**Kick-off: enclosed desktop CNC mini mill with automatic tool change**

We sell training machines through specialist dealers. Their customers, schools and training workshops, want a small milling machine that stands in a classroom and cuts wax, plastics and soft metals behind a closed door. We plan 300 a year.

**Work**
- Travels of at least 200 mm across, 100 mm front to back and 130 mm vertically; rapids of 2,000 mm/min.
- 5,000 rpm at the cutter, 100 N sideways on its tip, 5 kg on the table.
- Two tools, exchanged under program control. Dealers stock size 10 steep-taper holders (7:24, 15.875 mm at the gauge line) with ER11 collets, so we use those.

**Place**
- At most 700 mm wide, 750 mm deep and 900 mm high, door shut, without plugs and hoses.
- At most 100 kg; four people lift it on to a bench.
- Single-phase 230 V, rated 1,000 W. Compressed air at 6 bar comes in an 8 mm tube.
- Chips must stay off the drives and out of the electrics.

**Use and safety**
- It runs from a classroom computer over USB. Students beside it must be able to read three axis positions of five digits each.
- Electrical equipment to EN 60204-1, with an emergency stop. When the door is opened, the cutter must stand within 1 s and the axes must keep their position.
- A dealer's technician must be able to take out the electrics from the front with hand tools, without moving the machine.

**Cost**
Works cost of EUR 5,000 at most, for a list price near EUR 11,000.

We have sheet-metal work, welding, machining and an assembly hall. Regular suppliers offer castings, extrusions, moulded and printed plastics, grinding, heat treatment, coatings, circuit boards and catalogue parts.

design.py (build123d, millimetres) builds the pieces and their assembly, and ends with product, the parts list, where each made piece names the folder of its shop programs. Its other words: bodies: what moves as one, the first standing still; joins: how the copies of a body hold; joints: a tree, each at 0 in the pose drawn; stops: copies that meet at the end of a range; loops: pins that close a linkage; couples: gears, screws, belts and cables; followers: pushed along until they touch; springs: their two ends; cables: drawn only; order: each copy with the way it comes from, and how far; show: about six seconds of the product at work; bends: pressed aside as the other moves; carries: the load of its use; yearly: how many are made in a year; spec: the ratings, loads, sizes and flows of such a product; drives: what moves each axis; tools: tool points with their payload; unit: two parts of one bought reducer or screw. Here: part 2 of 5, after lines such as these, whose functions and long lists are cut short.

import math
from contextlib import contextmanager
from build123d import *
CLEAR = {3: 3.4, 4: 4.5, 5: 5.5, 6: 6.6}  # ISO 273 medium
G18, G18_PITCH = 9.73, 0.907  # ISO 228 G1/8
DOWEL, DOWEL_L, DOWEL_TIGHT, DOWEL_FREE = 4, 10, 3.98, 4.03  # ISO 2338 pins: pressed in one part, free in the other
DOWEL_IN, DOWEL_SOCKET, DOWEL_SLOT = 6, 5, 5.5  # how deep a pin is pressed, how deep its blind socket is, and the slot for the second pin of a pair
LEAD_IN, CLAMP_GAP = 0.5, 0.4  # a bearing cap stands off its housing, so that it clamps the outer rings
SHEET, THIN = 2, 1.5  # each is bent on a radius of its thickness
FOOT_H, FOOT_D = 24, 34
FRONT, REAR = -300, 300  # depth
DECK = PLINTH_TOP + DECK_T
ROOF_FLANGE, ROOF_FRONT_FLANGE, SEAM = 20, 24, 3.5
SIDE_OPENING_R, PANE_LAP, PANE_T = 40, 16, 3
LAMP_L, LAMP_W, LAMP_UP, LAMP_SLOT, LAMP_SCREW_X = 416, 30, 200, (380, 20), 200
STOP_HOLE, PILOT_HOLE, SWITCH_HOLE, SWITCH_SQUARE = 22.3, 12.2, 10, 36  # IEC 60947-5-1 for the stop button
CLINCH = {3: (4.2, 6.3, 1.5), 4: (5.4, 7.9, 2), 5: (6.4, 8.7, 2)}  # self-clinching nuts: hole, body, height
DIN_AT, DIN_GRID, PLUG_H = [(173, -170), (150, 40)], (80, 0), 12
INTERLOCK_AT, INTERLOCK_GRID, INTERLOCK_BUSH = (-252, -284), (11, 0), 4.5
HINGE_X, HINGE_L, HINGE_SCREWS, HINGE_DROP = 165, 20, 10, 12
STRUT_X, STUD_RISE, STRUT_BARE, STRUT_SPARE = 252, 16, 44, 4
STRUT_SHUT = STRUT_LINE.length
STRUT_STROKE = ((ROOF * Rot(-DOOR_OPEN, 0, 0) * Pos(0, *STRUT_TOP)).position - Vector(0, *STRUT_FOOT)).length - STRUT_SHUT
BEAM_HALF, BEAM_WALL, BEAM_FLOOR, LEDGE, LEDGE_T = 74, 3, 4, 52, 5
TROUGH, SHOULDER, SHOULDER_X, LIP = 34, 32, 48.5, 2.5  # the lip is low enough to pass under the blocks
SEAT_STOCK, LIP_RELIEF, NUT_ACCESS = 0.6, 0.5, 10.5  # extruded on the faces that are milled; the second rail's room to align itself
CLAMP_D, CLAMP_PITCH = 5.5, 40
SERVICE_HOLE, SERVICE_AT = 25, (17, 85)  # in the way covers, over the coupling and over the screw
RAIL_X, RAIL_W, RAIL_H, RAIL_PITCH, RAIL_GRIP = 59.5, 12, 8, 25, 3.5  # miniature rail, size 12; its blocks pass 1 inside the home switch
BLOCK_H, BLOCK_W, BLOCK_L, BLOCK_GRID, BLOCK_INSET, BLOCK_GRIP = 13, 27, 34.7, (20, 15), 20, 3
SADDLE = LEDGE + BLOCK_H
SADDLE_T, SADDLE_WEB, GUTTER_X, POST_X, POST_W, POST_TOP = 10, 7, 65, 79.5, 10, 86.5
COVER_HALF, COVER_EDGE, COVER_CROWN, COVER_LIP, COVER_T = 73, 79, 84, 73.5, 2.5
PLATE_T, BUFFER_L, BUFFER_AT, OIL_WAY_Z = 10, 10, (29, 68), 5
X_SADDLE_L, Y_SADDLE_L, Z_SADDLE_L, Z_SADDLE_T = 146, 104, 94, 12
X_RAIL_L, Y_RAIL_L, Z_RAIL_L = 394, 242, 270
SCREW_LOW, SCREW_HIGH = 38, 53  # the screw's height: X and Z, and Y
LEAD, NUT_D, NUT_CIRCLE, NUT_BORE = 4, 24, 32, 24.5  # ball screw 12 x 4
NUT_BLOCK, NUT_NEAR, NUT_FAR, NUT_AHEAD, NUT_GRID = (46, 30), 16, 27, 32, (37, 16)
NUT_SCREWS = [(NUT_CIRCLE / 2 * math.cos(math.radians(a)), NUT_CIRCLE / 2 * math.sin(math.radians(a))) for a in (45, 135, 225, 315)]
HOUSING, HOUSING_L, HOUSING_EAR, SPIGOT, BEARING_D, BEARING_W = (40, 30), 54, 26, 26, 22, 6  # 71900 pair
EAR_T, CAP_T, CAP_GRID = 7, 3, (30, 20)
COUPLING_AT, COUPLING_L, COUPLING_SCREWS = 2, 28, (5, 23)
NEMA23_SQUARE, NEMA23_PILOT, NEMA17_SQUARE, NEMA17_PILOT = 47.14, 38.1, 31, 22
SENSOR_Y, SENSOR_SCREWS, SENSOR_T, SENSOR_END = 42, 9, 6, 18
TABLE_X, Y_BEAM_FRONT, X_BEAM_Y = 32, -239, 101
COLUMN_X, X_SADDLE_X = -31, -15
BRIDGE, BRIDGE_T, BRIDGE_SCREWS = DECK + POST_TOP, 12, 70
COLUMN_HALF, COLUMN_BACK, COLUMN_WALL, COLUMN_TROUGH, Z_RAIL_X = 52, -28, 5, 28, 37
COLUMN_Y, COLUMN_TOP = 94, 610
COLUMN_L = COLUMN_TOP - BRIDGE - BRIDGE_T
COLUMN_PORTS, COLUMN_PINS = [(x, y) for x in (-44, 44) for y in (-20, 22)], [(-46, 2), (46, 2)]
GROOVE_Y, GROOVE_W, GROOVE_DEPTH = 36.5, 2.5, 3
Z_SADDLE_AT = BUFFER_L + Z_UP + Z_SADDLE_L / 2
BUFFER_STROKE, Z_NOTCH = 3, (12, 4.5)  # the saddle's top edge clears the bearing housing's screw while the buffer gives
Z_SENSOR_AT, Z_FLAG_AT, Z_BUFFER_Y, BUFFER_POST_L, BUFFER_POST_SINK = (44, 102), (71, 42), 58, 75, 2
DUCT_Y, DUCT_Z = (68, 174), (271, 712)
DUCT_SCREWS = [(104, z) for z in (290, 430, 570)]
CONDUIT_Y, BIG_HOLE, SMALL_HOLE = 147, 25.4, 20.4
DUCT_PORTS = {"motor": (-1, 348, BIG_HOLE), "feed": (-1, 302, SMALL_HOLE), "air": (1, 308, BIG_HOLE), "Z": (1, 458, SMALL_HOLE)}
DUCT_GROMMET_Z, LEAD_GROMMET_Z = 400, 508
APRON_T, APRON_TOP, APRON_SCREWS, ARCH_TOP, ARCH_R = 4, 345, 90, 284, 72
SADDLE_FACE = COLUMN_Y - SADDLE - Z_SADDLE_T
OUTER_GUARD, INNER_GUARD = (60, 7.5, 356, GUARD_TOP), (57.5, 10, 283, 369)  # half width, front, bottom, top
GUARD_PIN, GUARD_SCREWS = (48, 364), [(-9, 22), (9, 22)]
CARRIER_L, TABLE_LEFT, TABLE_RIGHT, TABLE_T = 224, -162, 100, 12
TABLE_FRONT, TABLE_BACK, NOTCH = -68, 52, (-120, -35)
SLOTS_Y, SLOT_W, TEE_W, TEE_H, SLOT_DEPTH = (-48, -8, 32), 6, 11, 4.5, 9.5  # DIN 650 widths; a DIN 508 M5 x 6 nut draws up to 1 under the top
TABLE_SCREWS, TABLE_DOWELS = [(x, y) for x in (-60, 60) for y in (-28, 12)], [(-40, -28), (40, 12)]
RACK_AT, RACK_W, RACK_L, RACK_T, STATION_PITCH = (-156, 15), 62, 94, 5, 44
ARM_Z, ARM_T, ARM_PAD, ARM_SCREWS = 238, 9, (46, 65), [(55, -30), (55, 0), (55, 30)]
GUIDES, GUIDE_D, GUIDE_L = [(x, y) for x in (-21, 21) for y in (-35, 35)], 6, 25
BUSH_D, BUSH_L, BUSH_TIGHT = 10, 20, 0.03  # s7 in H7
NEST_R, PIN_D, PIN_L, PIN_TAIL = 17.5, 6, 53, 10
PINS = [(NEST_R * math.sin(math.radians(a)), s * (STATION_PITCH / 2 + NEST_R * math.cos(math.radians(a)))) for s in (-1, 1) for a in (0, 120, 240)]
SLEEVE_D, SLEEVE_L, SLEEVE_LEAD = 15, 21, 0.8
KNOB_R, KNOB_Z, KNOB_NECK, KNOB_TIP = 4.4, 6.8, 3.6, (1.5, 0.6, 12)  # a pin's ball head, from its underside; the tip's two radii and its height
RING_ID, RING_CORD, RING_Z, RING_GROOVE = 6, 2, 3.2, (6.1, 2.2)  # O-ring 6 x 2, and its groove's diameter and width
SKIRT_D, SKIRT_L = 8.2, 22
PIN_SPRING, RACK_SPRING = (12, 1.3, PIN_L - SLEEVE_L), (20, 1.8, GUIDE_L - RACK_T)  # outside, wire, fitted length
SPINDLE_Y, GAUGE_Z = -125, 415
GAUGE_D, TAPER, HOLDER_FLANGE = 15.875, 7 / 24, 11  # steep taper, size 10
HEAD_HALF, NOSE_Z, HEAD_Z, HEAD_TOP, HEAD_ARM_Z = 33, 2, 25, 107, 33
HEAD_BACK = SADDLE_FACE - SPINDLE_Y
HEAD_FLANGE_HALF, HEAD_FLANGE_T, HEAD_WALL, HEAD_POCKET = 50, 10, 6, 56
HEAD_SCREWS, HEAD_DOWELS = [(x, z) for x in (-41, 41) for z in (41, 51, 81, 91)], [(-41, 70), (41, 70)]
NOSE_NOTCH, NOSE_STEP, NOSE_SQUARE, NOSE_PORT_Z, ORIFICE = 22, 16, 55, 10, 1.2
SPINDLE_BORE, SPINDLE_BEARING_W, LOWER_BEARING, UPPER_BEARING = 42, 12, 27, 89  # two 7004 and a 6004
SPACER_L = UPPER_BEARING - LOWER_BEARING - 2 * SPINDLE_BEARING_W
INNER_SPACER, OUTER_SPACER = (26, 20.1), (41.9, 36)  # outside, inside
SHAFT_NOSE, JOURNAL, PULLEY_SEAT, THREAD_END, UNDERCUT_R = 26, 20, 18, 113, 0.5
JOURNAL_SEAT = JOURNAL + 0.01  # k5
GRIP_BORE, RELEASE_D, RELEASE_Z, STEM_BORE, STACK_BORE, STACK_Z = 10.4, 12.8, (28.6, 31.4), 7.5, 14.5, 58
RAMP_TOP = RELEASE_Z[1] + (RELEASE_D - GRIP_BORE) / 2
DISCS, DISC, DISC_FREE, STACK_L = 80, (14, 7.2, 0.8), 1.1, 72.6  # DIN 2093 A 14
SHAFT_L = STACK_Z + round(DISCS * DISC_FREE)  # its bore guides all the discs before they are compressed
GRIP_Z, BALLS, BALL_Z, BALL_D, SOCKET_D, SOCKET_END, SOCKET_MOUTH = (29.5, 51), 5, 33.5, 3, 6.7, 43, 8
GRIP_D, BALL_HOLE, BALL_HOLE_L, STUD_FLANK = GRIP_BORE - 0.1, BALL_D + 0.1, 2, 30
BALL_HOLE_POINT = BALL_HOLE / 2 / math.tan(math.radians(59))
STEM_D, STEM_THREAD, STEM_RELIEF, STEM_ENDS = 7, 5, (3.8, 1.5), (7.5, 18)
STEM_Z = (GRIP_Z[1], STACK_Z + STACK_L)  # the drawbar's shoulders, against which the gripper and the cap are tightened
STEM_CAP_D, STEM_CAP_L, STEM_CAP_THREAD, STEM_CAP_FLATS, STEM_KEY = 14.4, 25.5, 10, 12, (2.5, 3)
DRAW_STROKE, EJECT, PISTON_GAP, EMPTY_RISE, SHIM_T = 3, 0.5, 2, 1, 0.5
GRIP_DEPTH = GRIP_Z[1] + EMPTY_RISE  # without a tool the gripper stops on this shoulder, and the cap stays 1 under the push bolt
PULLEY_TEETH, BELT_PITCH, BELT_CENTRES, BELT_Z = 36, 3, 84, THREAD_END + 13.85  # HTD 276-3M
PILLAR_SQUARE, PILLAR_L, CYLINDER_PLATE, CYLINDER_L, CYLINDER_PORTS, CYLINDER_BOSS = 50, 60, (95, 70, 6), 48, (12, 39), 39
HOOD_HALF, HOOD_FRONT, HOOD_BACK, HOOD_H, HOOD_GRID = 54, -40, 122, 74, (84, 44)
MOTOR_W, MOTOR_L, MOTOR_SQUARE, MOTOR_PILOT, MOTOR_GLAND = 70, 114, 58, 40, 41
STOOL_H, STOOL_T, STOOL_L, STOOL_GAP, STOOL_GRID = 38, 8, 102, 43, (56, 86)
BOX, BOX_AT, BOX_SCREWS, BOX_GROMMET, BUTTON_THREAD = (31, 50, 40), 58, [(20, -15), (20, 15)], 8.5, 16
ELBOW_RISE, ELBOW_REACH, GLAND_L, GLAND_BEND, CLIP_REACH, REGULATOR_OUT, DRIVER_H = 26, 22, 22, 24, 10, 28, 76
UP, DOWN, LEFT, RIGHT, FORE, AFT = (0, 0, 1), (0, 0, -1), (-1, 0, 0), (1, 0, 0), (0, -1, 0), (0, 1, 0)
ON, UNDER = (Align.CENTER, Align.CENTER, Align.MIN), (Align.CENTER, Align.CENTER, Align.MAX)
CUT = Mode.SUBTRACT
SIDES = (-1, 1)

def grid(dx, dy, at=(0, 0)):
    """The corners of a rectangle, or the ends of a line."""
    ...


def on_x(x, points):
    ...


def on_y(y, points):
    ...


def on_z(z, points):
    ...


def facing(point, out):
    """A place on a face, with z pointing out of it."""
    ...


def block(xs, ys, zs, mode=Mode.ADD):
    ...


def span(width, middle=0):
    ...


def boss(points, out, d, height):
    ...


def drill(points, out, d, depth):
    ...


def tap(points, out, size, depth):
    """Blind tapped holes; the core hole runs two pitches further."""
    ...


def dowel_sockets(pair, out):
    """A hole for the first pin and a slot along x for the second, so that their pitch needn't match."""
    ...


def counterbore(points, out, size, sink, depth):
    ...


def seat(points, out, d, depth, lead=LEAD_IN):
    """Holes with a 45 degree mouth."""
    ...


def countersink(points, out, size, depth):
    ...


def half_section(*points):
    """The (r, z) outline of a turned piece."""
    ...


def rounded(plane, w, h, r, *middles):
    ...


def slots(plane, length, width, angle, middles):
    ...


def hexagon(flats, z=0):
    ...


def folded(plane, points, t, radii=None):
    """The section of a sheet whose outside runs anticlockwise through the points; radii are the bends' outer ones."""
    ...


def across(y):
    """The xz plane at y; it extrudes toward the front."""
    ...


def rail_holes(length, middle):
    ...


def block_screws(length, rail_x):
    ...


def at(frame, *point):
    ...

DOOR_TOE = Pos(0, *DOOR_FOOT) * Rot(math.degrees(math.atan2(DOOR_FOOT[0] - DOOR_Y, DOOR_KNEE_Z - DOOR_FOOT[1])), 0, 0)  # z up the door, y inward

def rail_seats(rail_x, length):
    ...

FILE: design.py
def make_bearing_housing():
    shoulder, end = HOUSING_L - 2 * BEARING_W, HOUSING_L - CLAMP_GAP
    with BuildPart() as housing:
        extrude(rounded(Plane.XY, *HOUSING, 2), end)
        with BuildSketch() as ears:
            half = [(HOUSING[0] / 2, -HOUSING[1] / 2), (HOUSING_EAR + 6, -5), (HOUSING_EAR + 6, 5), (HOUSING[0] / 2, HOUSING[1] / 2)]
            Polygon(*half, *[(-x, -y) for x, y in half], align=None)
            fillet(ears.vertices(), 3)
        extrude(amount=EAR_T)
        revolve(half_section((0, 0), (0, -3), (SPIGOT / 2 - 0.32, -3), (SPIGOT / 2 - 0.02, -2.7), (SPIGOT / 2 - 0.02, 0)))
        seat([(0, 0, end)], UP, BEARING_D, end - shoulder)
        drill([(0, 0, shoulder)], UP, 19, 10)
        drill([(0, 0, -3)], DOWN, 21, 15)
        extrude(rounded(Plane.XZ, 24, shoulder - 7, 5.5, (0, shoulder / 2 - 0.5)), HOUSING[1], both=True, mode=CUT)  # window to the coupling
        tap(on_z(end, grid(*CAP_GRID)), UP, 3, 7)
        drill(on_z(0, grid(2 * HOUSING_EAR, 0)), DOWN, CLEAR[5], EAR_T)
    return housing.part


def make_bearing_cap():
    with BuildPart() as cap:
        extrude(rounded(Plane.XY, *HOUSING, 2), CAP_T)
        drill([(0, 0, 0)], DOWN, 19, CAP_T)
        drill(on_z(0, grid(*CAP_GRID)), DOWN, CLEAR[3], CAP_T)
    return cap.part


def make_nut_block():
    """Its far face seats on the X and Z saddles, its near face on the Y saddle."""
    end = NUT_BLOCK[1] / 2
    with BuildPart() as holder:
        block(span(NUT_BLOCK[0]), (-NUT_NEAR, NUT_FAR), (-end, end))
        seat([(0, 0, -end)], DOWN, NUT_BORE, 2 * end)  # the nut finds the screw's line in this play, and is tightened with the saddle at the far end
        tap(on_z(-end, NUT_SCREWS), DOWN, 4, 8)
        tap(on_y(NUT_FAR, grid(*NUT_GRID)), AFT, 4, 12)
        tap(on_y(-NUT_NEAR, grid(*NUT_GRID)), FORE, 4, 12)
    return holder.part


def saddle(length, bridge, relieved):
    """A plate on four blocks, whose posts rise past the way cover's edges."""
    top = SADDLE + SADDLE_T
    with BuildPart() as plate:
        block(span(2 * POST_X + POST_W), (SADDLE, POST_TOP), span(length))
        block(span(2 * POST_X - POST_W), (SADDLE + SADDLE_WEB, POST_TOP), span(length), CUT)
        block(span(2 * GUTTER_X), (SADDLE, top), span(length))
        if relieved:
            block(span(NUT_BLOCK[0] + 1), (SADDLE, SCREW_HIGH + NUT_NEAR), span(length), CUT)
        counterbore(on_y(top, block_screws(length, RAIL_X)), AFT, 3, SADDLE_T - BLOCK_GRIP, SADDLE_T)
        countersink(on_y(top, grid(*NUT_GRID, (0, NUT_AHEAD))), AFT, 4, SADDLE_T)
        tap(on_y(POST_TOP, grid(2 * POST_X, BRIDGE_SCREWS, (0, bridge))), AFT, 5, 12)
        drill(on_y(POST_TOP, grid(2 * POST_X, 0, (0, bridge))), AFT, DOWEL_TIGHT, POST_TOP - SADDLE)
    return plate.part


def make_x_saddle():
    return saddle(X_SADDLE_L, X_SADDLE_X - COLUMN_X, False)


def make_y_saddle():
    return saddle(Y_SADDLE_L, 0, True)


def make_z_saddle():
    top, gauge = SADDLE + Z_SADDLE_T, COLUMN_TOP - Z_SADDLE_AT - GAUGE_Z
    with BuildPart() as plate:
        block(span(2 * COLUMN_HALF - 1), (SADDLE, top), span(Z_SADDLE_L))
        extrude(slots(across(SADDLE), 2 * Z_NOTCH[0], Z_NOTCH[0], 0, [(0, BUFFER_STROKE - (Z_SADDLE_L + Z_NOTCH[0]) / 2)]), -Z_NOTCH[1], mode=CUT)
        counterbore(on_y(top, block_screws(Z_SADDLE_L, Z_RAIL_X)), AFT, 3, Z_SADDLE_T - BLOCK_GRIP, Z_SADDLE_T)
        countersink(on_y(top, grid(*NUT_GRID, (0, NUT_AHEAD))), AFT, 4, Z_SADDLE_T)
        drill([(x, top, gauge - z) for x, z in HEAD_SCREWS], AFT, 4, Z_SADDLE_T)
        drill([(x, top, gauge - z) for x, z in HEAD_DOWELS], AFT, DOWEL_TIGHT, Z_SADDLE_T)
        tap([(x, COLUMN_Y - y, Z_SADDLE_L / 2) for x, y in GUARD_SCREWS], UP, 3, 8)
        tap(on_x(COLUMN_HALF - 0.5, [Z_FLAG_AT]), RIGHT, 4, 8)  # for the screw whose head trips the home switch
    return plate.part


# ---------------------------------------------------------------- column
def column_section():
    """As extruded, with stock on the ledges and the lips."""
    inner, ledge = COLUMN_HALF - COLUMN_WALL, LEDGE + SEAT_STOCK
    with BuildSketch() as chambers:
        with Locations(*[(s * (inner + COLUMN_TROUGH + BEAM_FLOOR) / 2, (BEAM_FLOOR + LEDGE - LEDGE_T) / 2) for s in SIDES]):
            Rectangle(inner - COLUMN_TROUGH - BEAM_FLOOR, LEDGE - LEDGE_T - BEAM_FLOOR)
        Rectangle(2 * inner, -COLUMN_BACK - COLUMN_WALL, align=(Align.CENTER, Align.MAX))
        with Locations(*COLUMN_PORTS, *COLUMN_PINS):
            Rectangle(11, 11, mode=CUT)
        fillet(chambers.vertices(), 1.5)
    with BuildSketch() as section:
        with Locations((0, (ledge + COLUMN_BACK) / 2)):
            RectangleRounded(2 * COLUMN_HALF, ledge - COLUMN_BACK, 1)
        with Locations((0, LEDGE)):
            Rectangle(2 * (Z_RAIL_X + SEAT_STOCK) - RAIL_W, 2 * LIP)
            RectangleRounded(2 * COLUMN_TROUGH, 2 * (LEDGE - BEAM_FLOOR), 2, mode=CUT)
        with Locations(*grid(2 * COLUMN_HALF, 0, (0, GROOVE_Y))):  # the inner guard's lips run here
            Rectangle(2 * GROOVE_DEPTH, GROOVE_W, mode=CUT)
        add(chambers.sketch, mode=CUT)
    return section.sketch


def make_column():
    section, duct = column_section(), [(COLUMN_Y - y, COLUMN_TOP - z) for y, z in DUCT_SCREWS]
    with BuildPart() as column:
        extrude(section, COLUMN_L, dir=UP)
        rail_seats(Z_RAIL_X, COLUMN_L)
        drill([(s * Z_RAIL_X, LEDGE, z) for s in SIDES for z in rail_holes(Z_RAIL_L, Z_RAIL_L / 2 + 1)], AFT, 3, LEDGE_T + 1)
        for z, out in ((0, DOWN), (COLUMN_L, UP)):
            tap(on_z(z, COLUMN_PORTS), out, 6, 17)
            drill(on_z(z, COLUMN_PINS), out, DOWEL_TIGHT, DOWEL_IN + 2)
        drill(on_x(COLUMN_HALF, duct), RIGHT, 4, COLUMN_WALL)
        drill(on_x(-COLUMN_HALF, duct), LEFT, 4, COLUMN_WALL)
        drill(on_x(COLUMN_HALF, grid(0, SENSOR_SCREWS, Z_SENSOR_AT)), RIGHT, 3, COLUMN_WALL)
    return column.part


def make_column_foot():
    """Its origin is on its underside, midway between the X saddle's posts."""
    back = COLUMN_Y - X_BEAM_Y
    with BuildPart() as foot:
        extrude(rounded(Plane.XY, 2 * COLUMN_HALF, 2 * POST_X + POST_W, 2), BRIDGE_T)
        drill(on_z(0, grid(BRIDGE_SCREWS, 2 * POST_X)), DOWN, CLEAR[5], BRIDGE_T)
        drill(on_z(0, grid(0, 2 * POST_X)), DOWN, DOWEL_FREE, BRIDGE_T)
        counterbore([(x, back - y, 0) for x, y in COLUMN_PORTS], DOWN, 6, 6.5, BRIDGE_T)
        dowel_sockets([(x, back - y, BRIDGE_T) for x, y in COLUMN_PINS], UP)
        seat([(0, back - SCREW_LOW, BRIDGE_T)], UP, BEARING_D, 7.5)
        for d, depth in ((4, BRIDGE_T), (10, BUFFER_POST_SINK)):
            drill([(0, back - Z_BUFFER_Y, BRIDGE_T)], UP, d, depth)
        tap(on_y(-POST_X - POST_W / 2, grid(APRON_SCREWS, 0, (0, BRIDGE_T / 2))), FORE, 3, 8)
    return foot.part


def make_column_apron():
    """The lowest of the three guards; y is the height above the saddle's posts."""
    with BuildPart() as apron:
        block(span(2 * COLUMN_HALF), (0, APRON_TOP - BRIDGE), (0, APRON_T))
        with BuildSketch(Plane.XY.offset(APRON_T)) as arch:
            with Locations((0, ARCH_TOP - BRIDGE - ARCH_R)):
                Circle(ARCH_R)
            with Locations((0, BRIDGE_T)):
                Rectangle(2 * ARCH_R, ARCH_R, align=(Align.CENTER, Align.MIN), mode=Mode.INTERSECT)
            fillet(arch.vertices(), 1.6)
        extrude(amount=-1.5, mode=CUT)
        countersink(on_z(APRON_T, grid(APRON_SCREWS, 0, (0, BRIDGE_T / 2))), UP, 3, APRON_T)
    return apron.part


def make_outer_guard():
    half, front, bottom, top = OUTER_GUARD
    back = GUARD_PIN[0] - 4
    with BuildPart() as guard:
        extrude(folded(Plane.XY.offset(bottom), [(-half, back), (-half, front), (half, front), (half, back)], THIN), top - bottom - 4)
        extrude(folded(Plane.YZ, [(SADDLE_FACE + 10, top), (front, top), (front, top - 10)], THIN), half - 4, both=True)
        for s in SIDES:
            block((s * half, s * (half - THIN)), (front + 4, back), (top - 5, top))
            block((s * half, s * (half - THIN)), (back, back + 10), (bottom, GUARD_PIN[1] - 2.75))  # the inner guard's screw heads hang on it
        drill(on_z(top, GUARD_SCREWS), UP, CLEAR[3], THIN)
    return guard.part


def make_inner_guard():
    half, front, bottom, top = INNER_GUARD
    back, lip = COLUMN_Y - GROOVE_Y + THIN / 2, COLUMN_HALF - GROOVE_DEPTH + 0.5
    with BuildPart() as guard:
        extrude(folded(Plane.XY.offset(bottom), [(-lip, back), (-half, back), (-half, front), (half, front), (half, back), (lip, back)], THIN), top - bottom)
        block(span(2 * half), (back - 6, back), (bottom, bottom + BRIDGE_T), CUT)  # the lips land on the column's foot
        drill(on_x(half, [GUARD_PIN]), RIGHT, CLEAR[3], 2 * half)
    return guard.part


def make_column_cover():
    """Behind the column it forms the duct in which the conduits meet."""
    half = COLUMN_HALF + SHEET
    with BuildPart() as cover:
        extrude(folded(Plane.XY.offset(DUCT_Z[0]), [(half, DUCT_Y[0]), (half, DUCT_Y[1]), (-half, DUCT_Y[1]), (-half, DUCT_Y[0])], SHEET), DUCT_Z[1] - DUCT_Z[0])
        drill(on_x(half, DUCT_SCREWS), RIGHT, CLEAR[4], 2 * half)
        for side, z, d in DUCT_PORTS.values():
            drill([(side * half, CONDUIT_Y, z)], (side, 0, 0), d, SHEET)
        drill([(0, DUCT_Y[1], DUCT_GROMMET_Z)], AFT, BIG_HOLE, SHEET)
        drill([(half, CONDUIT_Y, LEAD_GROMMET_Z)], RIGHT, BOX_GROMMET, SHEET)
    return cover.part


# ---------------------------------------------------------------- table and tool rack
RACK_SCREWS = [(RACK_AT[0] + x, RACK_AT[1] + y) for x, y in ARM_SCREWS]


def make_table_carrier():
    with BuildPart() as carrier:
        extrude(rounded(Plane.XY, CARRIER_L, TABLE_BACK - TABLE_FRONT, 2, (0, (TABLE_FRONT + TABLE_BACK) / 2)), BRIDGE_T)
        counterbore(on_z(BRIDGE_T, grid(2 * POST_X, BRIDGE_SCREWS)), UP, 5, 6, BRIDGE_T)
        counterbore(on_z(BRIDGE_T, RACK_SCREWS), UP, 5, 6, BRIDGE_T)
        drill(on_z(0, grid(2 * POST_X, 0)), DOWN, DOWEL_FREE, BRIDGE_T)
        drill(on_z(0, TABLE_DOWELS), DOWN, DOWEL_TIGHT, BRIDGE_T)
        drill(on_z(0, TABLE_SCREWS), DOWN, 5, BRIDGE_T)
    return carrier.part


def make_table():
    with BuildPart() as table:
        with BuildSketch() as plan:
            Polygon((TABLE_LEFT, TABLE_FRONT), (TABLE_RIGHT, TABLE_FRONT), (TABLE_RIGHT, TABLE_BACK), (NOTCH[0], TABLE_BACK), NOTCH, (TABLE_LEFT, NOTCH[1]), align=None)
            fillet(plan.vertices().sort_by_distance(NOTCH)[1:], 2)
            fillet(plan.vertices().sort_by_distance(NOTCH)[0], 8)
        extrude(amount=TABLE_T)
        for y in SLOTS_Y:
            block((TABLE_LEFT, TABLE_RIGHT), span(SLOT_W, y), (TABLE_T - SLOT_DEPTH, TABLE_T), CUT)
            block((TABLE_LEFT, TABLE_RIGHT), span(TEE_W, y), (TABLE_T - SLOT_DEPTH, TABLE_T - SLOT_DEPTH + TEE_H), CUT)
        counterbore(on_z(TABLE_T, TABLE_SCREWS), UP, 5, 6, TABLE_T)
        drill(on_z(0, TABLE_DOWELS), DOWN, DOWEL_FREE, TABLE_T)
    return table.part


def make_rack_arm():
    pad = BRIDGE - ARM_Z
    with BuildPart() as arm:
        block((-RACK_W / 2, ARM_PAD[1]), span(RACK_L), (0, ARM_T))
        block(ARM_PAD, span(RACK_L), (0, pad))
        drill(on_z(pad, ARM_SCREWS + GUIDES), UP, 5, pad)
    return arm.part


def make_rack_plate():
    with BuildPart() as plate:
        extrude(rounded(Plane.XY, RACK_W, RACK_L, 5), -RACK_T)
        drill(on_z(0, GUIDES), UP, BUSH_D, RACK_T)
        drill(on_z(0, PINS), UP, DOWEL_FREE, RACK_T)
        drill(on_z(0, grid(0, STATION_PITCH)), UP, 12, RACK_T)  # for long cutters
    return plate.part


def make_rack_post():
    """Three stand close round the holder's body, and its flange lies on their tops. The skirt guides the spring and ends the stroke."""
    with BuildPart() as post:
        Cylinder(SLEEVE_D / 2, SLEEVE_L, align=ON)
        chamfer(post.edges().sort_by(Axis.Z)[-1], SLEEVE_LEAD)
        Cylinder(SKIRT_D / 2, SKIRT_L, align=UNDER)
        drill([(0, 0, SLEEVE_L)], UP, PIN_D + 0.1, SLEEVE_L + SKIRT_L)
    return post.part


RING_SEAT = span(RING_GROOVE[1], RING_Z)
KNOB_FOOT = (math.sqrt(KNOB_R**2 - (KNOB_Z - RING_SEAT[1]) ** 2), RING_SEAT[1])
KNOB_CROWN = (KNOB_TIP[0], KNOB_Z + math.sqrt(KNOB_R**2 - KNOB_TIP[0] ** 2))


def make_post_pin():
    """Its origin is under the head. Three heads centre the holder's flange within 0.1; their O-rings reach 0.5 into its V-groove,
    hold it down, and strip it from the spindle with about 15 N."""
    groove = RING_GROOVE[0] / 2
    with BuildPart() as pin:
        with BuildSketch(Plane.XZ):
            with BuildLine():
                Polyline(KNOB_CROWN, KNOB_TIP[1:], (0, KNOB_TIP[2]), *shank(4, PIN_L + PIN_TAIL)[::-1], (2, -PIN_L), (PIN_D / 2, -PIN_L), (PIN_D / 2, 0),
                         (KNOB_NECK, 0), (KNOB_NECK, RING_SEAT[0]), *[(groove, z) for z in RING_SEAT], KNOB_FOOT)
                ThreePointArc(KNOB_FOOT, (KNOB_R, KNOB_Z), KNOB_CROWN)
            make_face()
        revolve()
    return pin.part


def ring(outside, inside, length):
    with BuildPart() as tube:
        Cylinder(outside / 2, length, align=ON)
        Cylinder(inside / 2, length, align=ON, mode=CUT)
    return tube.part


def make_post_spring():
    return ring(PIN_SPRING[0], PIN_SPRING[0] - 2 * PIN_SPRING[1], PIN_SPRING[2])


def make_rack_spring():
    return ring(RACK_SPRING[0], RACK_SPRING[0] - 2 * RACK_SPRING[1], RACK_SPRING[2])


# ---------------------------------------------------------------- head
BOX_HOLES = [(y, BOX_AT + z) for y, z in BOX_SCREWS]


def make_headstock():
    flange = HEAD_BACK - HEAD_FLANGE_T
    with BuildPart() as head:
        block(span(2 * HEAD_HALF), span(2 * HEAD_HALF), (HEAD_Z, HEAD_TOP))
        fillet(head.edges().filter_by(Axis.Z).group_by(Axis.Y)[0], 2)
        block(span(2 * HEAD_HALF), (0, HEAD_BACK), (HEAD_ARM_Z, HEAD_TOP))
        block(span(2 * HEAD_FLANGE_HALF), (flange, HEAD_BACK), (HEAD_ARM_Z, HEAD_TOP))
        extrude(rounded(Plane.XY.offset(HEAD_ARM_Z), 2 * (HEAD_HALF - HEAD_WALL), flange - HEAD_HALF - 2, 11, (0, (flange + HEAD_HALF) / 2)),
                HEAD_POCKET, mode=CUT)  # also clears the neighbouring holder at a tool change
        seat([(0, 0, HEAD_Z)], DOWN, SPINDLE_BORE, UPPER_BEARING + SPINDLE_BEARING_W - HEAD_Z)
        drill([(0, 0, HEAD_TOP)], UP, SPINDLE_BORE - 6, 10)
        tap(on_z(HEAD_Z, grid(NOSE_SQUARE, NOSE_SQUARE)), DOWN, 4, 9)
        tap(on_z(HEAD_TOP, grid(PILLAR_SQUARE, PILLAR_SQUARE)), UP, 6, 12)
        tap(on_z(HEAD_TOP, grid(*STOOL_GRID, (0, BELT_CENTRES))), UP, 5, 10)
        tap(on_x(-HEAD_HALF, BOX_HOLES), LEFT, 3, 7)
        drill(on_y(HEAD_BACK, HEAD_SCREWS), AFT, CLEAR[4], HEAD_FLANGE_T)
        drill(on_y(HEAD_BACK, HEAD_DOWELS), AFT, DOWEL_FREE, HEAD_FLANGE_T)
    return head.part


def make_nose_cap():
    """Purge air is throttled by the orifice, and leaves through the gap round the spindle's nose."""
    r, top = SPINDLE_BORE / 2 - 0.02, HEAD_Z - CLAMP_GAP
    with BuildPart() as cap:
        extrude(rounded(Plane.XY.offset(NOSE_Z), 2 * HEAD_HALF, 2 * HEAD_HALF, 2), top - NOSE_Z)
        extrude(rounded(Plane.XY, 20, 20, 3.5, *grid(2 * NOSE_NOTCH + 20, 2 * NOSE_NOTCH + 20)), NOSE_STEP, mode=CUT)
        revolve(half_section((0, top), (r, top), (r, LOWER_BEARING - 0.3), (r - 0.3, LOWER_BEARING), (0, LOWER_BEARING)))
        drill([(0, 0, LOWER_BEARING)], UP, SHAFT_NOSE + 1, LOWER_BEARING)
        drill([(0, 0, LOWER_BEARING)], UP, SPINDLE_BORE - 6, LOWER_BEARING - NOSE_PORT_Z + 3)
        drill(on_z(HEAD_Z, grid(NOSE_SQUARE, NOSE_SQUARE)), UP, CLEAR[4], HEAD_Z - NOSE_STEP)
        for d, depth in ((G18, 8), (8.8, 10), (ORIFICE, 17)):
            drill([(HEAD_HALF, 0, NOSE_PORT_Z)], RIGHT, d, depth)
    return cap.part


TAPER_L = (GAUGE_D - GRIP_BORE) / TAPER


def make_spindle_shaft():
    nose, journal, pulley = SHAFT_NOSE / 2, JOURNAL_SEAT / 2, PULLEY_SEAT / 2
    with BuildPart() as shaft:  # the thread for the lock nut is M20 x 1
        revolve(half_section((GAUGE_D / 2, 0), (nose - LEAD_IN, 0), (nose, LEAD_IN), (nose, LOWER_BEARING), (journal, LOWER_BEARING),
                             (journal, THREAD_END - 0.7), (journal - 0.7, THREAD_END), (pulley, THREAD_END), (pulley, SHAFT_L - LEAD_IN), (pulley - LEAD_IN, SHAFT_L),
                             (STACK_BORE / 2, SHAFT_L), (STACK_BORE / 2, STACK_Z), (STEM_BORE / 2, STACK_Z), (STEM_BORE / 2, GRIP_DEPTH), (GRIP_BORE / 2, GRIP_DEPTH),
                             (GRIP_BORE / 2, TAPER_L)))
        with Locations((0, 0, LOWER_BEARING + UNDERCUT_R)):
            Torus(JOURNAL / 2, UNDERCUT_R, mode=CUT)
        # in this groove the balls fall back and free the stud; its ramp drives them in again
        revolve(half_section((0, RELEASE_Z[0]), *[(RELEASE_D / 2, z) for z in RELEASE_Z], (GRIP_BORE / 2, RAMP_TOP), (0, RAMP_TOP)), mode=CUT)
        block((pulley - 0.5, journal), span(JOURNAL), (THREAD_END + 0.5, THREAD_END + 7.5), CUT)  # flat for the pulley's set screw
    return shaft.part


def make_inner_spacer():
    return ring(*INNER_SPACER, SPACER_L)


def make_outer_spacer():
    return ring(*OUTER_SPACER, SPACER_L)


def make_gripper():
    with BuildPart() as sleeve:
        boss([(0, 0, GRIP_Z[0])], UP, GRIP_D, GRIP_Z[1] - GRIP_Z[0])
        chamfer(sleeve.edges().sort_by(Axis.Z)[-1], LEAD_IN)
        drill([(0, 0, GRIP_Z[0])], DOWN, SOCKET_D, SOCKET_END - GRIP_Z[0])
        with Locations((0, 0, GRIP_Z[0])):  # a 60 degree mouth leads the stud in
            Cone(SOCKET_MOUTH / 2, 0, SOCKET_MOUTH / 2 / math.tan(math.radians(30)), align=ON, mode=CUT)
        drill([(0, 0, GRIP_Z[1])], UP, STEM_THREAD, GRIP_Z[1] - SOCKET_END)
        with PolarLocations(0, BALLS):
            drill([(GRIP_D / 2, 0, BALL_Z)], RIGHT, BALL_HOLE, BALL_HOLE_L)
            with Locations(facing((GRIP_D / 2 - BALL_HOLE_L, 0, BALL_Z), LEFT)):  # the drill's point leaves a lip that keeps the ball in
                Cone(BALL_HOLE / 2, 0, BALL_HOLE_POINT, align=ON, mode=CUT)
    return sleeve.part


def make_drawbar():
    (low, high), (neck, relief), (key, key_depth) = STEM_Z, STEM_RELIEF, STEM_KEY
    top = high + STEM_ENDS[1]
    with BuildPart() as bar:
        boss([(0, 0, low)], UP, STEM_D, high - low)
        chamfer(bar.edges().sort_by(Axis.Z)[-1], 0.3)
        for z, out, length in zip(STEM_Z, (DOWN, UP), STEM_ENDS):  # a thread at each end, relieved at its shoulder
            boss([(0, 0, z)], out, neck, relief)
            boss([(0, 0, z + out[2] * relief)], out, STEM_THREAD, length - relief)
        chamfer([bar.edges().sort_by(Axis.Z)[k] for k in (0, -1)], LEAD_IN)
        drill([(0, 0, top)], UP, key, key_depth + 1)
        extrude(hexagon(key, top), -key_depth, mode=CUT)  # a key through the cap holds the bar while the cap is tightened
    return bar.part

def make_drawbar_cap():
    with BuildPart() as cap:
        Cylinder(STEM_CAP_D / 2, STEM_CAP_L, align=ON)
        chamfer(cap.edges().sort_by(Axis.Z)[-1], LEAD_IN)
        drill([(0, 0, 0)], DOWN, STEM_THREAD, STEM_CAP_THREAD)
        drill([(0, 0, STEM_CAP_L)], UP, CLEAR[STEM_THREAD], STEM_CAP_L - STEM_CAP_THREAD)
        for s in SIDES:  # spanner flats
            block((s * STEM_CAP_FLATS / 2, s * STEM_CAP_D), span(STEM_CAP_D), (STEM_CAP_L - 7, STEM_CAP_L), CUT)
    return cap.part


def make_motor_stool():
    """The belt runs through it; its slots set the tension."""
    with BuildPart() as stool:
        block(span(MOTOR_W), span(MOTOR_W), (0, STOOL_H))
        block(span(MOTOR_W), span(STOOL_L), (0, STOOL_T))
        block(span(STOOL_GAP), span(STOOL_L), (0, STOOL_H - STOOL_T), CUT)
        extrude(rounded(Plane.XY, STOOL_GAP, 40, 10.5, *grid(0, MOTOR_W + 19)), STOOL_H, mode=CUT)
        seat([(0, 0, STOOL_H)], UP, MOTOR_PILOT + 0.1, STOOL_T)
        tap(on_z(STOOL_H, grid(MOTOR_SQUARE, MOTOR_SQUARE)), UP, 5, 10)
        extrude(slots(Plane.XY, CLEAR[5] + 4, CLEAR[5], 90, grid(*STOOL_GRID)), STOOL_T, mode=CUT)
    return stool.part


def make_cylinder_plate():
    t = CYLINDER_PLATE[2]
    with BuildPart() as plate:
        extrude(rounded(Plane.XY, *CYLINDER_PLATE[:2], 2), t)
        drill([(0, 0, t)], UP, 23, t)
        drill(on_z(t, grid(PILLAR_SQUARE, PILLAR_SQUARE)), UP, CLEAR[6], t)
        drill(on_z(t, grid(*HOOD_GRID)), UP, CLEAR[3], t)
    return plate.part


def make_head_cover():
    seam = HOOD_FRONT + 10  # where the front's returns meet the sides
    with BuildPart() as hood:
        extrude(folded(Plane.XY.offset(-HOOD_H), [(-HOOD_HALF, seam), (-HOOD_HALF, HOOD_FRONT), (HOOD_HALF, HOOD_FRONT), (HOOD_HALF, seam)], THIN), HOOD_H - 4)
        extrude(folded(Plane.YZ, [(HOOD_BACK, 0), (HOOD_FRONT, 0), (HOOD_FRONT, -10)], THIN), HOOD_HALF - 4, both=True)
        extrude(folded(across(HOOD_BACK), [(HOOD_HALF, -HOOD_H), (HOOD_HALF, 0), (-HOOD_HALF, 0), (-HOOD_HALF, -HOOD_H)], THIN), HOOD_BACK - seam - 0.5)
        block(span(MOTOR_W + 3), (HOOD_FRONT + 9, HOOD_BACK), (-THIN, 0), CUT)  # it slides on past the pillars and the motor
        drill(on_z(0, grid(*HOOD_GRID)), UP, CLINCH[3][0], THIN)
    return hood.part


def make_button_box():
    """Its open side lies on the headstock at x = 0."""
    w, depth, h = BOX
    with BuildPart() as box:
        extrude(rounded(Plane.YZ, depth, h, 2), -w)
        extrude(rounded(Plane.YZ, depth - 11, h - 18, 5.5, (0.5, 0)), 4 - w, mode=CUT)
        drill([(-w / 2, -depth / 2, 0)], FORE, BUTTON_THREAD, 10)  # M16 x 1
        drill([(-w / 2, depth / 2, 0)], AFT, BOX_GROMMET, 8)
        counterbore(on_x(-w, BOX_SCREWS), LEFT, 3, w - 20, w)
    return box.part


# ---------------------------------------------------------------- standard parts
KEY = {3: 2.5, 4: 3, 5: 4, 6: 5}  # ISO 4762
LOW_KEY = {3: 2, 4: 2.5, 5: 3, 6: 4}  # ISO 7380 and ISO 10642


def shank(size, length):
    tip = 0.12 * size
    return (size / 2, tip - length), (size / 2 - tip, -length), (0, -length)


def cap_screw(size, length):
    r = {3: 5.5, 4: 7, 5: 8.5, 6: 10}[size] / 2
    with BuildPart() as screw:
        revolve(half_section((0, size), (r - 0.1 * size, size), (r, 0.9 * size), (r, 0), (size / 2, 0), *shank(size, length)))
        extrude(hexagon(KEY[size], size), -0.55 * size, mode=CUT)
    return screw.part


def button_screw(size, length):
    r, h = {3: 5.7, 4: 7.6, 5: 9.5, 6: 10.5}[size] / 2, 0.55 * size
    with BuildPart() as screw:
        revolve(half_section((0, h), (0.5 * r, h), (0.9 * r, 0.4 * h), (r, 0), (size / 2, 0), *shank(size, length)))
        extrude(hexagon(LOW_KEY[size], h), -0.6 * h, mode=CUT)
    return screw.part


def sunk_screw(size, length):
    with BuildPart() as screw:
        revolve(half_section((0, 0), (1.12 * size, 0), (size / 2, -0.62 * size), *shank(size, length)))
        extrude(hexagon(LOW_KEY[size]), -0.44 * size, mode=CUT)
    return screw.part


def set_screw(size, length):
    with BuildPart() as screw:
        revolve(half_section((0, 0), (size / 2, 0), *shank(size, length)))
        extrude(hexagon(size / 2), -size / 2, mode=CUT)
    return screw.part


def shoulder_screw(d, length, size, thread, head, height):
    """Its origin is on the shoulder."""
    with BuildPart() as screw:
        revolve(half_section((0, length + height), (head / 2 - 0.5, length + height), (head / 2, length + height - 0.5), (head / 2, length), (d / 2, length),
                             (d / 2, 0), (size / 2, 0), *shank(size, thread)))
        extrude(hexagon(d / 2, length + height), -0.6 * height, mode=CUT)
    return screw.part


def make_push_bolt():
    with BuildPart() as bolt:
        extrude(hexagon(16), 6.4)
        revolve(half_section((0, 0), (5, 0), *shank(10, 12)))
    return bolt.part


def nut(size, flats, height):
    with BuildPart() as body:
        extrude(hexagon(flats), height)
        drill([(0, 0, 0)], DOWN, size, height)
    return body.part


def make_lock_nut_m4():
    with BuildPart() as body:
        extrude(hexagon(7), 3.2)
        Cylinder(3.3, 5, align=ON)  # the collar with the nylon ring
        drill([(0, 0, 0)], DOWN, 4, 5)
    return body.part


def bearing_nut(size, collar, flats, height=7):
    """Its collar bears on the inner ring only."""
    with BuildPart() as body:
        Cylinder(collar / 2, 1, align=ON)
        extrude(hexagon(flats, 1), height - 1)
        drill([(0, 0, 0)], DOWN, size, height)
    return body.part


def clinch_nut(size):
    hole, d, height = CLINCH[size]
    with BuildPart() as body:
        revolve(half_section((size / 2, -0.9), (hole / 2, -0.9), (hole / 2, 0), (d / 2, 0), (d / 2, height), (size / 2, height)))
    return body.part


def standoff(size, flats, length, stud, depth):
    with BuildPart() as post:
        extrude(hexagon(flats), length)
        revolve(half_section((0, 0), (size / 2, 0), *shank(size, stud)))
        drill([(0, 0, length)], UP, size, depth)
    return post.part


def make_dowel():
    with BuildPart() as pin:
        Cylinder(DOWEL / 2, DOWEL_L, align=ON)
        chamfer(pin.edges().filter_by(GeomType.CIRCLE), 0.4)
    return pin.part


def make_gripper_ball():
    with BuildPart() as ball:
        Sphere(BALL_D / 2)
    return ball.part


def make_post_ring():
    with BuildPart() as o_ring:
        Torus((RING_ID + RING_CORD) / 2, RING_CORD / 2)
    return o_ring.part


def make_rail_clamp():
    with BuildPart() as screw:  # its head is a cam, which presses the rail against the lip
        boss([(0, 0.4, 0)], UP, CLAMP_D, 2.5)
        revolve(half_section((0, 0), (1.5, 0), *shank(3, 5)))
        extrude(hexagon(LOW_KEY[3], 2.5), -1.6, mode=CUT)
    return screw.part


def make_service_plug():
    r, wall = SERVICE_HOLE / 2, COVER_T + 0.2
    with BuildPart() as plug:
        revolve(half_section((0, 1), (r + 1, 1), (r + 2, 0), (r, 0), (r, -wall), (r + 0.6, -wall), (r - 0.5, -wall - 1.5), (r - 2, -wall - 1.5), (r - 2, 0), (0, 0)))
    return plug.part


def make_foot():
    with BuildPart() as foot:
        revolve(half_section((2.75, 0), (FOOT_D / 2, 0), (FOOT_D / 2 - 3, 2 - FOOT_H), (FOOT_D / 2 - 5, -FOOT_H), (6, -FOOT_H), (6, -6), (2.75, -6)))
    return foot.part


def make_buffer():
    with BuildPart() as buffer:
        Cylinder(5, BUFFER_L, align=ON)
        Cylinder(2, 5, align=UNDER)
    return buffer.part


# ---------------------------------------------------------------- bought drive parts
def rail_section(play):
    w = RAIL_W / 2 + play
    with BuildSketch() as section:
        Polygon((0, 0), (w, 0), (w, 3.6), (w - 1, 4.6), (w - 1, 5.4), (w, 6.4), (w, RAIL_H + play), (0, RAIL_H + play), align=None)
        mirror(about=Plane.YZ)
    return section.sketch


def rail(length):
    with BuildPart() as bar:
        extrude(rail_section(0), length / 2, both=True)
        for d, depth in ((3.5, RAIL_H), (6, RAIL_H - RAIL_GRIP)):
            drill([(0, RAIL_H, z) for z in rail_holes(length, 0)], AFT, d, depth)
    return bar.part


def make_rail_block():
    with BuildPart() as runner:
        block(span(BLOCK_W), (3, BLOCK_H), span(21.7))
        block(span(BLOCK_W - 0.8), (3, BLOCK_H - 0.5), span(BLOCK_L))  # end caps with their wipers
        extrude(rail_section(0.05), BLOCK_L, both=True, mode=CUT)
        drill(on_y(BLOCK_H, grid(*BLOCK_GRID)), AFT, 3, 3.5)
    return runner.part


def ball_screw(length):
    with BuildPart() as screw:
        revolve(half_section((0, 17), (3.6, 17), (4, 17.4), (4, 32), (5, 32.5), (5, HOUSING_L), (6, HOUSING_L), (6, length), (4, length), (4, length + 6.6),
                             (3.6, length + 7), (0, length + 7)))
        block(span(8), (3.5, 4), (17, 30), CUT)
    return screw.part


def make_ball_nut():
    with BuildPart() as body:
        Cylinder(20, 10, align=UNDER)
        Box(40, 30, 10, align=UNDER, mode=Mode.INTERSECT)
        Cylinder(NUT_D / 2, NUT_BLOCK[1], align=ON)
        drill([(0, 0, -10)], DOWN, 12, 40)
        drill(on_z(0, NUT_SCREWS + grid(NUT_CIRCLE, 0)), UP, CLEAR[4], 10)
    return body.part


def coupling(bore):
    with BuildPart() as hub:
        Cylinder(10, COUPLING_L, align=ON)
        for k, z in enumerate((9.5, 12.5, 15.5, 18.5)):  # the slits that let it flex
            with Locations(Rot(0, 0, 90 * k)):
                block((-10, 2), span(20), span(0.8, z), CUT)
        drill([(0, 0, 0)], DOWN, bore, COUPLING_L)
        drill([(0, 0, COUPLING_L)], UP, 8, COUPLING_L / 2)
        drill([(0, 10, z) for z in COUPLING_SCREWS], AFT, 4, 10)
    return hub.part


def motor_section(side, corner, z, square=0, relief=0):
    with BuildSketch(Plane.XY.offset(z)) as section:
        Rectangle(side, side)
        chamfer(section.vertices(), corner)
        if relief:
            with Locations(*grid(square + 10, square + 10)):
                RectangleRounded(2 * relief + 10, 2 * relief + 10, relief - 0.5, mode=CUT)
    return section.sketch


def make_large_stepper():
    with BuildPart() as motor:
        extrude(motor_section(56.4, 2, 0), -5)
        for z, length, side in ((-5, 8, 56.4), (-13, 31, 55.6), (-44, 12, 56.4)):  # front cap, stack, rear cap
            extrude(motor_section(side, 2, z, NEMA23_SQUARE, 4.8), -length)
        Cylinder(NEMA23_PILOT / 2, 1.6, align=ON)
        drill(on_z(0, grid(NEMA23_SQUARE, NEMA23_SQUARE)), UP, 4.6, 5)
        drill([(0, 0, 1.6)], UP, 8.1, 54)
        drill([(0, 0, -11)], UP, 35.4, 34)
    return motor.part


def make_z_brake():
    with BuildPart() as brake:
        extrude(motor_section(56.4, 2, -56, NEMA23_SQUARE, 4.8), -35)
        for x in (-9, 0, 9):
            block(span(2, x), (27, 29), (-91, -56), CUT)
    return brake.part


def make_small_stepper():
    with BuildPart() as motor:
        for z, length, corner in ((0, 8, 3.5), (-8, 23, 5.5), (-31, 9, 3.5)):
            extrude(motor_section(42.3, corner, z), -length)
        Cylinder(NEMA17_PILOT / 2, 2, align=ON)
        drill(on_z(0, grid(NEMA17_SQUARE, NEMA17_SQUARE)), UP, 3, 4.5)
        drill(on_z(-40, grid(NEMA17_SQUARE, NEMA17_SQUARE)), DOWN, 6.4, 2.5)
        boss(on_z(-37.5, grid(NEMA17_SQUARE, NEMA17_SQUARE)), DOWN, 5.2, 2)  # its tie screws
        drill([(0, 0, -40)], DOWN, 8.5, 2)
        drill([(0, 0, 2)], UP, 5.1, 42)
        drill([(0, 0, -7)], UP, 24.4, 25)
    return motor.part


def rotor(d, tip, tail, core, start, length):
    """A shaft with its flat, and the core that turns in the stator."""
    with BuildPart() as shaft:
        boss([(0, 0, tail)], UP, d, tip - tail)
        boss([(0, 0, start - 0.1)], DOWN, core, length - 0.2)
        block(span(d), (d / 2 - 0.5, d), (tip - 15, tip), CUT)
    return shaft.part


def make_motor_plug():
    with BuildPart() as plug:
        extrude(rounded(Plane.XY, 13, 10, 1.5), 9)
        block(span(3), (5, 6), (0, 7))  # key
    return plug.part


def make_home_switch():
    with BuildPart() as switch:
        extrude(rounded(Plane.XY, 17, 28, 1, (0, 8)), SENSOR_T)
        counterbore(on_z(SENSOR_T, grid(SENSOR_SCREWS, 0)), UP, 3, 3, SENSOR_T)
    return switch.part


def make_spindle_motor():
    with BuildPart() as motor:
        extrude(motor_section(MOTOR_W, 2, 0), -8)
        for z, length, side in ((-8, 80, MOTOR_W), (-88, 1, MOTOR_W - 2), (-89, MOTOR_L - 89, MOTOR_W)):  # case, seam, sensor cap
            extrude(motor_section(side, 2, z, MOTOR_SQUARE, 5), -length)
        Cylinder(MOTOR_PILOT / 2, 2.5, align=ON)
        drill(on_z(0, grid(MOTOR_SQUARE, MOTOR_SQUARE)), UP, CLEAR[5], 8)
        drill([(0, 0, 2.5)], UP, 10.1, 100)
        drill([(0, 0, -15)], UP, 34.6, 66)
        drill([(-MOTOR_W / 2, 0, -MOTOR_GLAND)], LEFT, 25, 12)
    return motor.part


def pulley(bore, flanged):
    r = PULLEY_TEETH * BELT_PITCH / (2 * math.pi) - 0.38
    with BuildPart() as wheel:
        Cylinder(14, 20.2, align=ON)
        if flanged:
            boss([(0, 0, 7.5), (0, 0, 19)], UP, 38, 1.2)
        with BuildSketch(Plane.XY.offset(8.7)):
            Circle(r)
            with PolarLocations(r, PULLEY_TEETH, 180 / PULLEY_TEETH):
                SlotCenterToCenter(0.4, 2.2, mode=CUT)
        extrude(amount=10.3)
        drill([(0, 0, 0)], DOWN, bore, 21)
        drill([(14, 0, 3.75)], RIGHT, 4, 14)
    return wheel.part


def make_belt():
    r = PULLEY_TEETH * BELT_PITCH / (2 * math.pi)
    with BuildSketch() as tooth:
        Polygon((0, -1), (0, 1), (-0.38, 1), (-1.2, 0.6), (-1.5, 0.2), (-1.5, -0.2), (-1.2, -0.6), (-0.38, -1), align=None)
    half = [Pos(r, (k + 0.5) * BELT_PITCH) for k in range(BELT_CENTRES // BELT_PITCH)]
    half += [Rot(0, 0, -(k + 0.5) * 360 / PULLEY_TEETH) * Pos(r, 0) for k in range(PULLEY_TEETH // 2)]
    with BuildPart() as belt:
        with BuildSketch():
            with Locations((0, BELT_CENTRES / 2)):
                SlotCenterToCenter(BELT_CENTRES, 2 * r + 1.6, rotation=90)
                SlotCenterToCenter(BELT_CENTRES, 2 * r - 0.74, rotation=90, mode=CUT)
            with Locations(*half, *[Pos(0, BELT_CENTRES) * Rot(0, 0, 180) * spot for spot in half]):
                add(tooth.sketch)
        extrude(amount=4.5, both=True)
    return belt.part


def make_disc_springs():
    rim, eye, t, step, land = DISC[0] / 2, DISC[1] / 2, DISC[2], STACK_L / DISCS, 0.4
    with BuildPart() as pair:
        revolve(half_section((eye, 0), (eye + land, 0), (rim, step - t), (rim, step), (rim - land, step), (eye, t)))
        mirror(about=Plane.XY)
    with BuildPart() as stack:  # face to face and preloaded; loose discs drawn as one piece
        with Locations(*[(0, 0, k * step) for k in range(1, DISCS, 2)]):
            add(pair.part)
    return stack.part


def make_cylinder():
    with BuildPart() as body:
        extrude(rounded(Plane.XY, 64, 64, 4), CYLINDER_L)
        block((0, CYLINDER_BOSS), span(19), (0, CYLINDER_L))
        for x, y in [(x, s * 32) for x in (-15, -5, 5, 15) for s in SIDES]:  # grooves for the clamp and release switches
            block(span(4, x), span(6, y), (0, CYLINDER_L), CUT)
        counterbore(on_z(CYLINDER_L, grid(PILLAR_SQUARE, PILLAR_SQUARE)), UP, 6, 3, CYLINDER_L)
        drill([(0, 0, 10)], DOWN, 50, 31)
        drill([(0, 0, 0)], DOWN, 20.1, 10)
        for d, depth in ((G18, 8), (3, 16)):
            drill([(CYLINDER_BOSS, 0, z) for z in CYLINDER_PORTS], RIGHT, d, depth)
    return body.part


def make_piston():
    low = 10 + DRAW_STROKE + PISTON_GAP
    with BuildPart() as piston:
        revolve(half_section((0, -8), (10, -8), (10, low), (24.95, low), (24.95, 37), (15, 37), (15, 41), (0, 41)))
        drill([(0, 0, -8)], DOWN, 10, 15)
    return piston.part


def make_reed_switch():
    with BuildPart() as switch:
        block(span(4), (0, 3), span(22))
    return switch.part


def make_tool_holder():
    r = GAUGE_D / 2
    with BuildPart() as holder:
        revolve(half_section((0, 24), (4.5, 24), (r - 11 * TAPER, 22), (r, 0), (r, -2), (13, -2), (13, -4.5), (11.5, -5.7), (11.5, -7.3), (13, -8.5),
                             (13, -HOLDER_FLANGE), (9.5, -HOLDER_FLANGE), (9.5, -22), (7, -22), (7, -34), (5.5, -34), (3.5, -20), (3.5, -12), (0, -12)))
        drill([(0, 0, 24)], UP, 5, 11)
    return holder.part


def make_pull_stud():
    flank, collar = math.radians(STUD_FLANK), GRIP_Z[0] - DRAW_STROKE + EJECT  # the gripper ends its stroke on the collar, and breaks the taper loose
    apex = BALL_Z + BALL_D / 2 / math.cos(flank) - (GRIP_BORE - BALL_D) / 2 * math.tan(flank)
    with BuildPart() as stud:
        revolve(half_section((0, 15), (2.5, 15), (2.5, 24), (4.5, 24), (4.5, collar), (2, collar), *[(r, apex + r * math.tan(flank)) for r in (2, 3.25)],
                             (3.25, 39.5), (0, 39.5)))
        fillet(stud.edges().sort_by(Axis.Z)[-1], 2.4)
    return stud.part


def make_collet():
    with BuildPart() as collet:
        revolve(half_section((3, -21.4), (3.7, -21.4), (5.5, -34), (5.5, -36), (4, -38), (3, -38)))
        with PolarLocations(0, 3):
            block((0, 6), span(0.3), (-38, -25), CUT)
    return collet.part


def make_collet_nut():
    with BuildPart() as body:
        revolve(half_section((7, -23), (9.5, -23), (9.5, -38), (8.5, -39), (4, -39), (4, -38), (5.5, -36), (7, -36)))
        with PolarLocations(0, 6):
            block((8.5, 10), span(10), (-39, -33), CUT)
    return body.part


def make_end_mill():
    with BuildSketch(Plane.XY.offset(-65)) as lands:
        Circle(2.98)
        with PolarLocations(2.9, 2):
            Circle(1.7, mode=CUT)
    with BuildPart() as cutter:
        boss([(0, 0, -47)], UP, 6, 30)
        add(Solid.extrude_linear_with_rotation(lands.sketch.face(), (0, 0, -65), (0, 0, 18), 200))
    return cutter.part


# ---------------------------------------------------------------- bought door fittings
def hinge_leaf(side):
    """The roof's leaf has the outer knuckles and the pin."""
    with BuildPart() as leaf:
        block(span(HINGE_L), (side * 0.5, side * SEAM), (-17, -SEAM - 0.3))
        for xs in ((-HINGE_L / 2, -4.1), (4.1, HINGE_L / 2)) if side > 0 else ((-4, 4),):
            block(xs, (side * 0.5, side * SEAM), (-SEAM - 0.5, 0))
            boss([(xs[0], 0, 0)], RIGHT, 2 * SEAM, xs[1] - xs[0])
        if side > 0:
            boss([(-HINGE_L / 2, 0, 0)], RIGHT, 3.5, HINGE_L)
        else:
            drill([(HINGE_L / 2, 0, 0)], RIGHT, 3.6, HINGE_L)
        drill(on_y(SEAM, grid(HINGE_SCREWS, 0, (0, -HINGE_DROP))), AFT, 3, 2 * SEAM)
    return leaf.part


def make_ball_stud():
    with BuildPart() as stud:
        extrude(hexagon(10), 4)
        Cylinder(2.2, STUD_RISE, align=ON)
        Cylinder(3, 10, align=UNDER)
        with Locations((0, 0, STUD_RISE)):
            Sphere(4)
    return stud.part


def ball_socket(x):
    with Locations((x, 0, 0)):
        Sphere(7.5)
        Sphere(4.05, mode=CUT)
    block(span(14, x), span(14), (-8, -2.6), CUT)


def make_strut_tube():
    end = STRUT_SHUT - STRUT_BARE
    with BuildPart() as tube:
        boss([(16, 0, 0)], RIGHT, 15, end - 16)
        fillet(tube.edges().filter_by(GeomType.CIRCLE), 2)
        boss([(5, 0, 0)], RIGHT, 8, 11)
        ball_socket(0)
        drill([(end, 0, 0)], RIGHT, 6.1, 20)
        drill([(end - 20, 0, 0)], RIGHT, 13, end - 40)
    return tube.part


def make_strut_rod():
    piston = STRUT_SHUT - STRUT_BARE - 20 - STRUT_STROKE - STRUT_SPARE
    with BuildPart() as rod:
        boss([(piston, 0, 0)], RIGHT, 6, STRUT_SHUT - piston - 10)
        boss([(piston, 0, 0)], LEFT, 12.9, 8)
    return rod.part


def make_strut_socket():
    with BuildPart() as end:
        boss([(STRUT_SHUT - 5, 0, 0)], LEFT, 9, 15)
        ball_socket(STRUT_SHUT)
        drill([(STRUT_SHUT - 20, 0, 0)], LEFT, 6, 10)
    return end.part


def make_door_buffer():
    lip = [at(DOOR_TOE, 0, THIN + PANE_T, z)[1:] for z in (7, 0)]
    with BuildPart() as strip:
        with BuildSketch(Plane.YZ):
            Polygon((FRONT + 2, DECK), (FRONT + 10, DECK), (FRONT + 10, DECK + 8), *lip, align=None)
        extrude(amount=235, both=True)
    return strip.part


def make_door_switch():
    with BuildPart() as switch:
        extrude(rounded(Plane.XY, 19, 14, 1.5), 20)
        drill(on_z(0, grid(*INTERLOCK_GRID)), DOWN, CLEAR[3], 20)
    return switch.part


def make_door_magnet():
    with BuildPart() as magnet:
        block(span(19), (0, 5), (1, 9))
    return magnet.part


# ---------------------------------------------------------------- bought electrical and air parts
def make_stop_body():
    with BuildPart() as body:
        revolve(half_section((0, -20), (11, -20), (11, 1), (14.75, 1), (14.75, 12), (7.05, 12), (7.05, 0), (0, 0)))
    return body.part


def make_stop_head():
    with BuildPart() as head:
        revolve(half_section((0, 5), (7, 5), (7, 18), (14, 18), (19.5, 25), (20, 32), (17.5, 35), (10, 37), (0, 37.5)))
        with PolarLocations(20.6, 24):
            Cylinder(1.3, 36, align=ON, mode=CUT)
    return head.part


def make_stop_contacts():
    with BuildPart() as contacts:
        block(span(30), span(38), (-47, -12))
        drill([(0, 0, -12)], UP, 22, 8)
        drill(on_z(-47, grid(15, 26)), DOWN, 5.5, 2)
    return contacts.part


def make_switch_plate():
    with BuildPart() as plate:
        extrude(rounded(Plane.XY, 48, 48, 4), 6)
        chamfer(plate.faces().sort_by(Axis.Z)[-1].edges(), 1)
        drill(on_z(0, grid(SWITCH_SQUARE, SWITCH_SQUARE)), DOWN, 4, 4.8)
        drill([(0, 0, 0)], DOWN, 6.1, 6)
    return plate.part


def make_switch_knob():
    with BuildPart() as knob:
        boss([(0, 0, 6.1)], UP, 29, 5)
        boss([(0, 0, 6.1)], DOWN, 6, 20)
        with BuildSketch(Plane.XY.offset(10)) as grip:
            Polygon((-22, -1.5), (0, -6), (14, -5), (14, 5), (0, 6), (-22, 1.5), align=None)
            fillet(grip.vertices(), 1.2)
        extrude(amount=16)
        drill([(0, 0, 26)], UP, 5, 3)
    return knob.part


def make_switch_body():
    with BuildPart() as body:
        extrude(motor_section(45, 1, -SHEET), -4)
        extrude(motor_section(43, 1, -SHEET - 4, SWITCH_SQUARE, 4.5), -26)
        drill(on_z(-SHEET, grid(SWITCH_SQUARE, SWITCH_SQUARE)), UP, CLEAR[4], 4)
        drill([(0, 0, -SHEET)], UP, 6.1, 12)
    return body.part


def barrel(size, depth, head, height, bore, sink):
    """A threaded barrel with a head, for a panel."""
    with BuildPart() as body:
        revolve(half_section((0, -depth), (size / 2, -depth), (size / 2, 0), (head / 2, 0), (head / 2, height - 0.8), (head / 2 - 0.8, height), (0, height)))
        drill([(0, 0, height)], UP, bore, sink)
    return body.part


def button(d, height):
    with BuildPart() as cap:
        Cylinder(d / 2, height, align=ON)
        fillet(cap.edges().sort_by(Axis.Z)[-1], 1.5)
    return cap.part


def make_work_light():
    with BuildPart() as light:
        extrude(rounded(Plane.XY, LAMP_L, LAMP_W, 4), 3)
        extrude(rounded(Plane.XY, LAMP_SLOT[0] - 2, LAMP_SLOT[1] - 1, 2), -9)
        countersink(on_z(3, grid(2 * LAMP_SCREW_X, 0)), UP, 3, 3)
    return light.part


def supply(length, width, height, pattern, size, terminals):
    end = length / 2
    with BuildPart() as case:
        Box(length, width, height, align=ON)
        block((end - 17, end), span(width - 2), (16, height), CUT)
        boss([(end - 8, 9.5 * (k - (terminals - 1) / 2), 16) for k in range(terminals)], UP, 7, 2)
        extrude(slots(Plane.XY.offset(height), width - 30, 3, 90, [(x, 0) for x in range(12 - int(end), int(end) - 26, 12)]), -1, mode=CUT)
        drill(on_z(0, grid(*pattern)), DOWN, size, 5)
    return case.part


def driver(pattern):
    length = pattern[1] - 14
    with BuildPart() as case:
        Box(34, pattern[1] + 10, 3, align=ON)
        Box(34, length, DRIVER_H, align=ON)
        for y in range(-42, 43, 12):  # cooling fins
            block((9, 17), span(8, y), (3, DRIVER_H), CUT)
        drill(on_z(0, grid(*pattern)), DOWN, CLEAR[4], 3)
    return case.part


def make_driver_plug(ways=5, pitch=5.08):
    with BuildPart() as plug:
        Box(12, ways * pitch + 1.6, PLUG_H, align=ON)
        block((6, 7), span(4), (0, 9))  # key
        drill([(-6, y, 7) for y in pole_x(ways * pitch, ways)], LEFT, 0.7 * pitch, 2)
    return plug.part
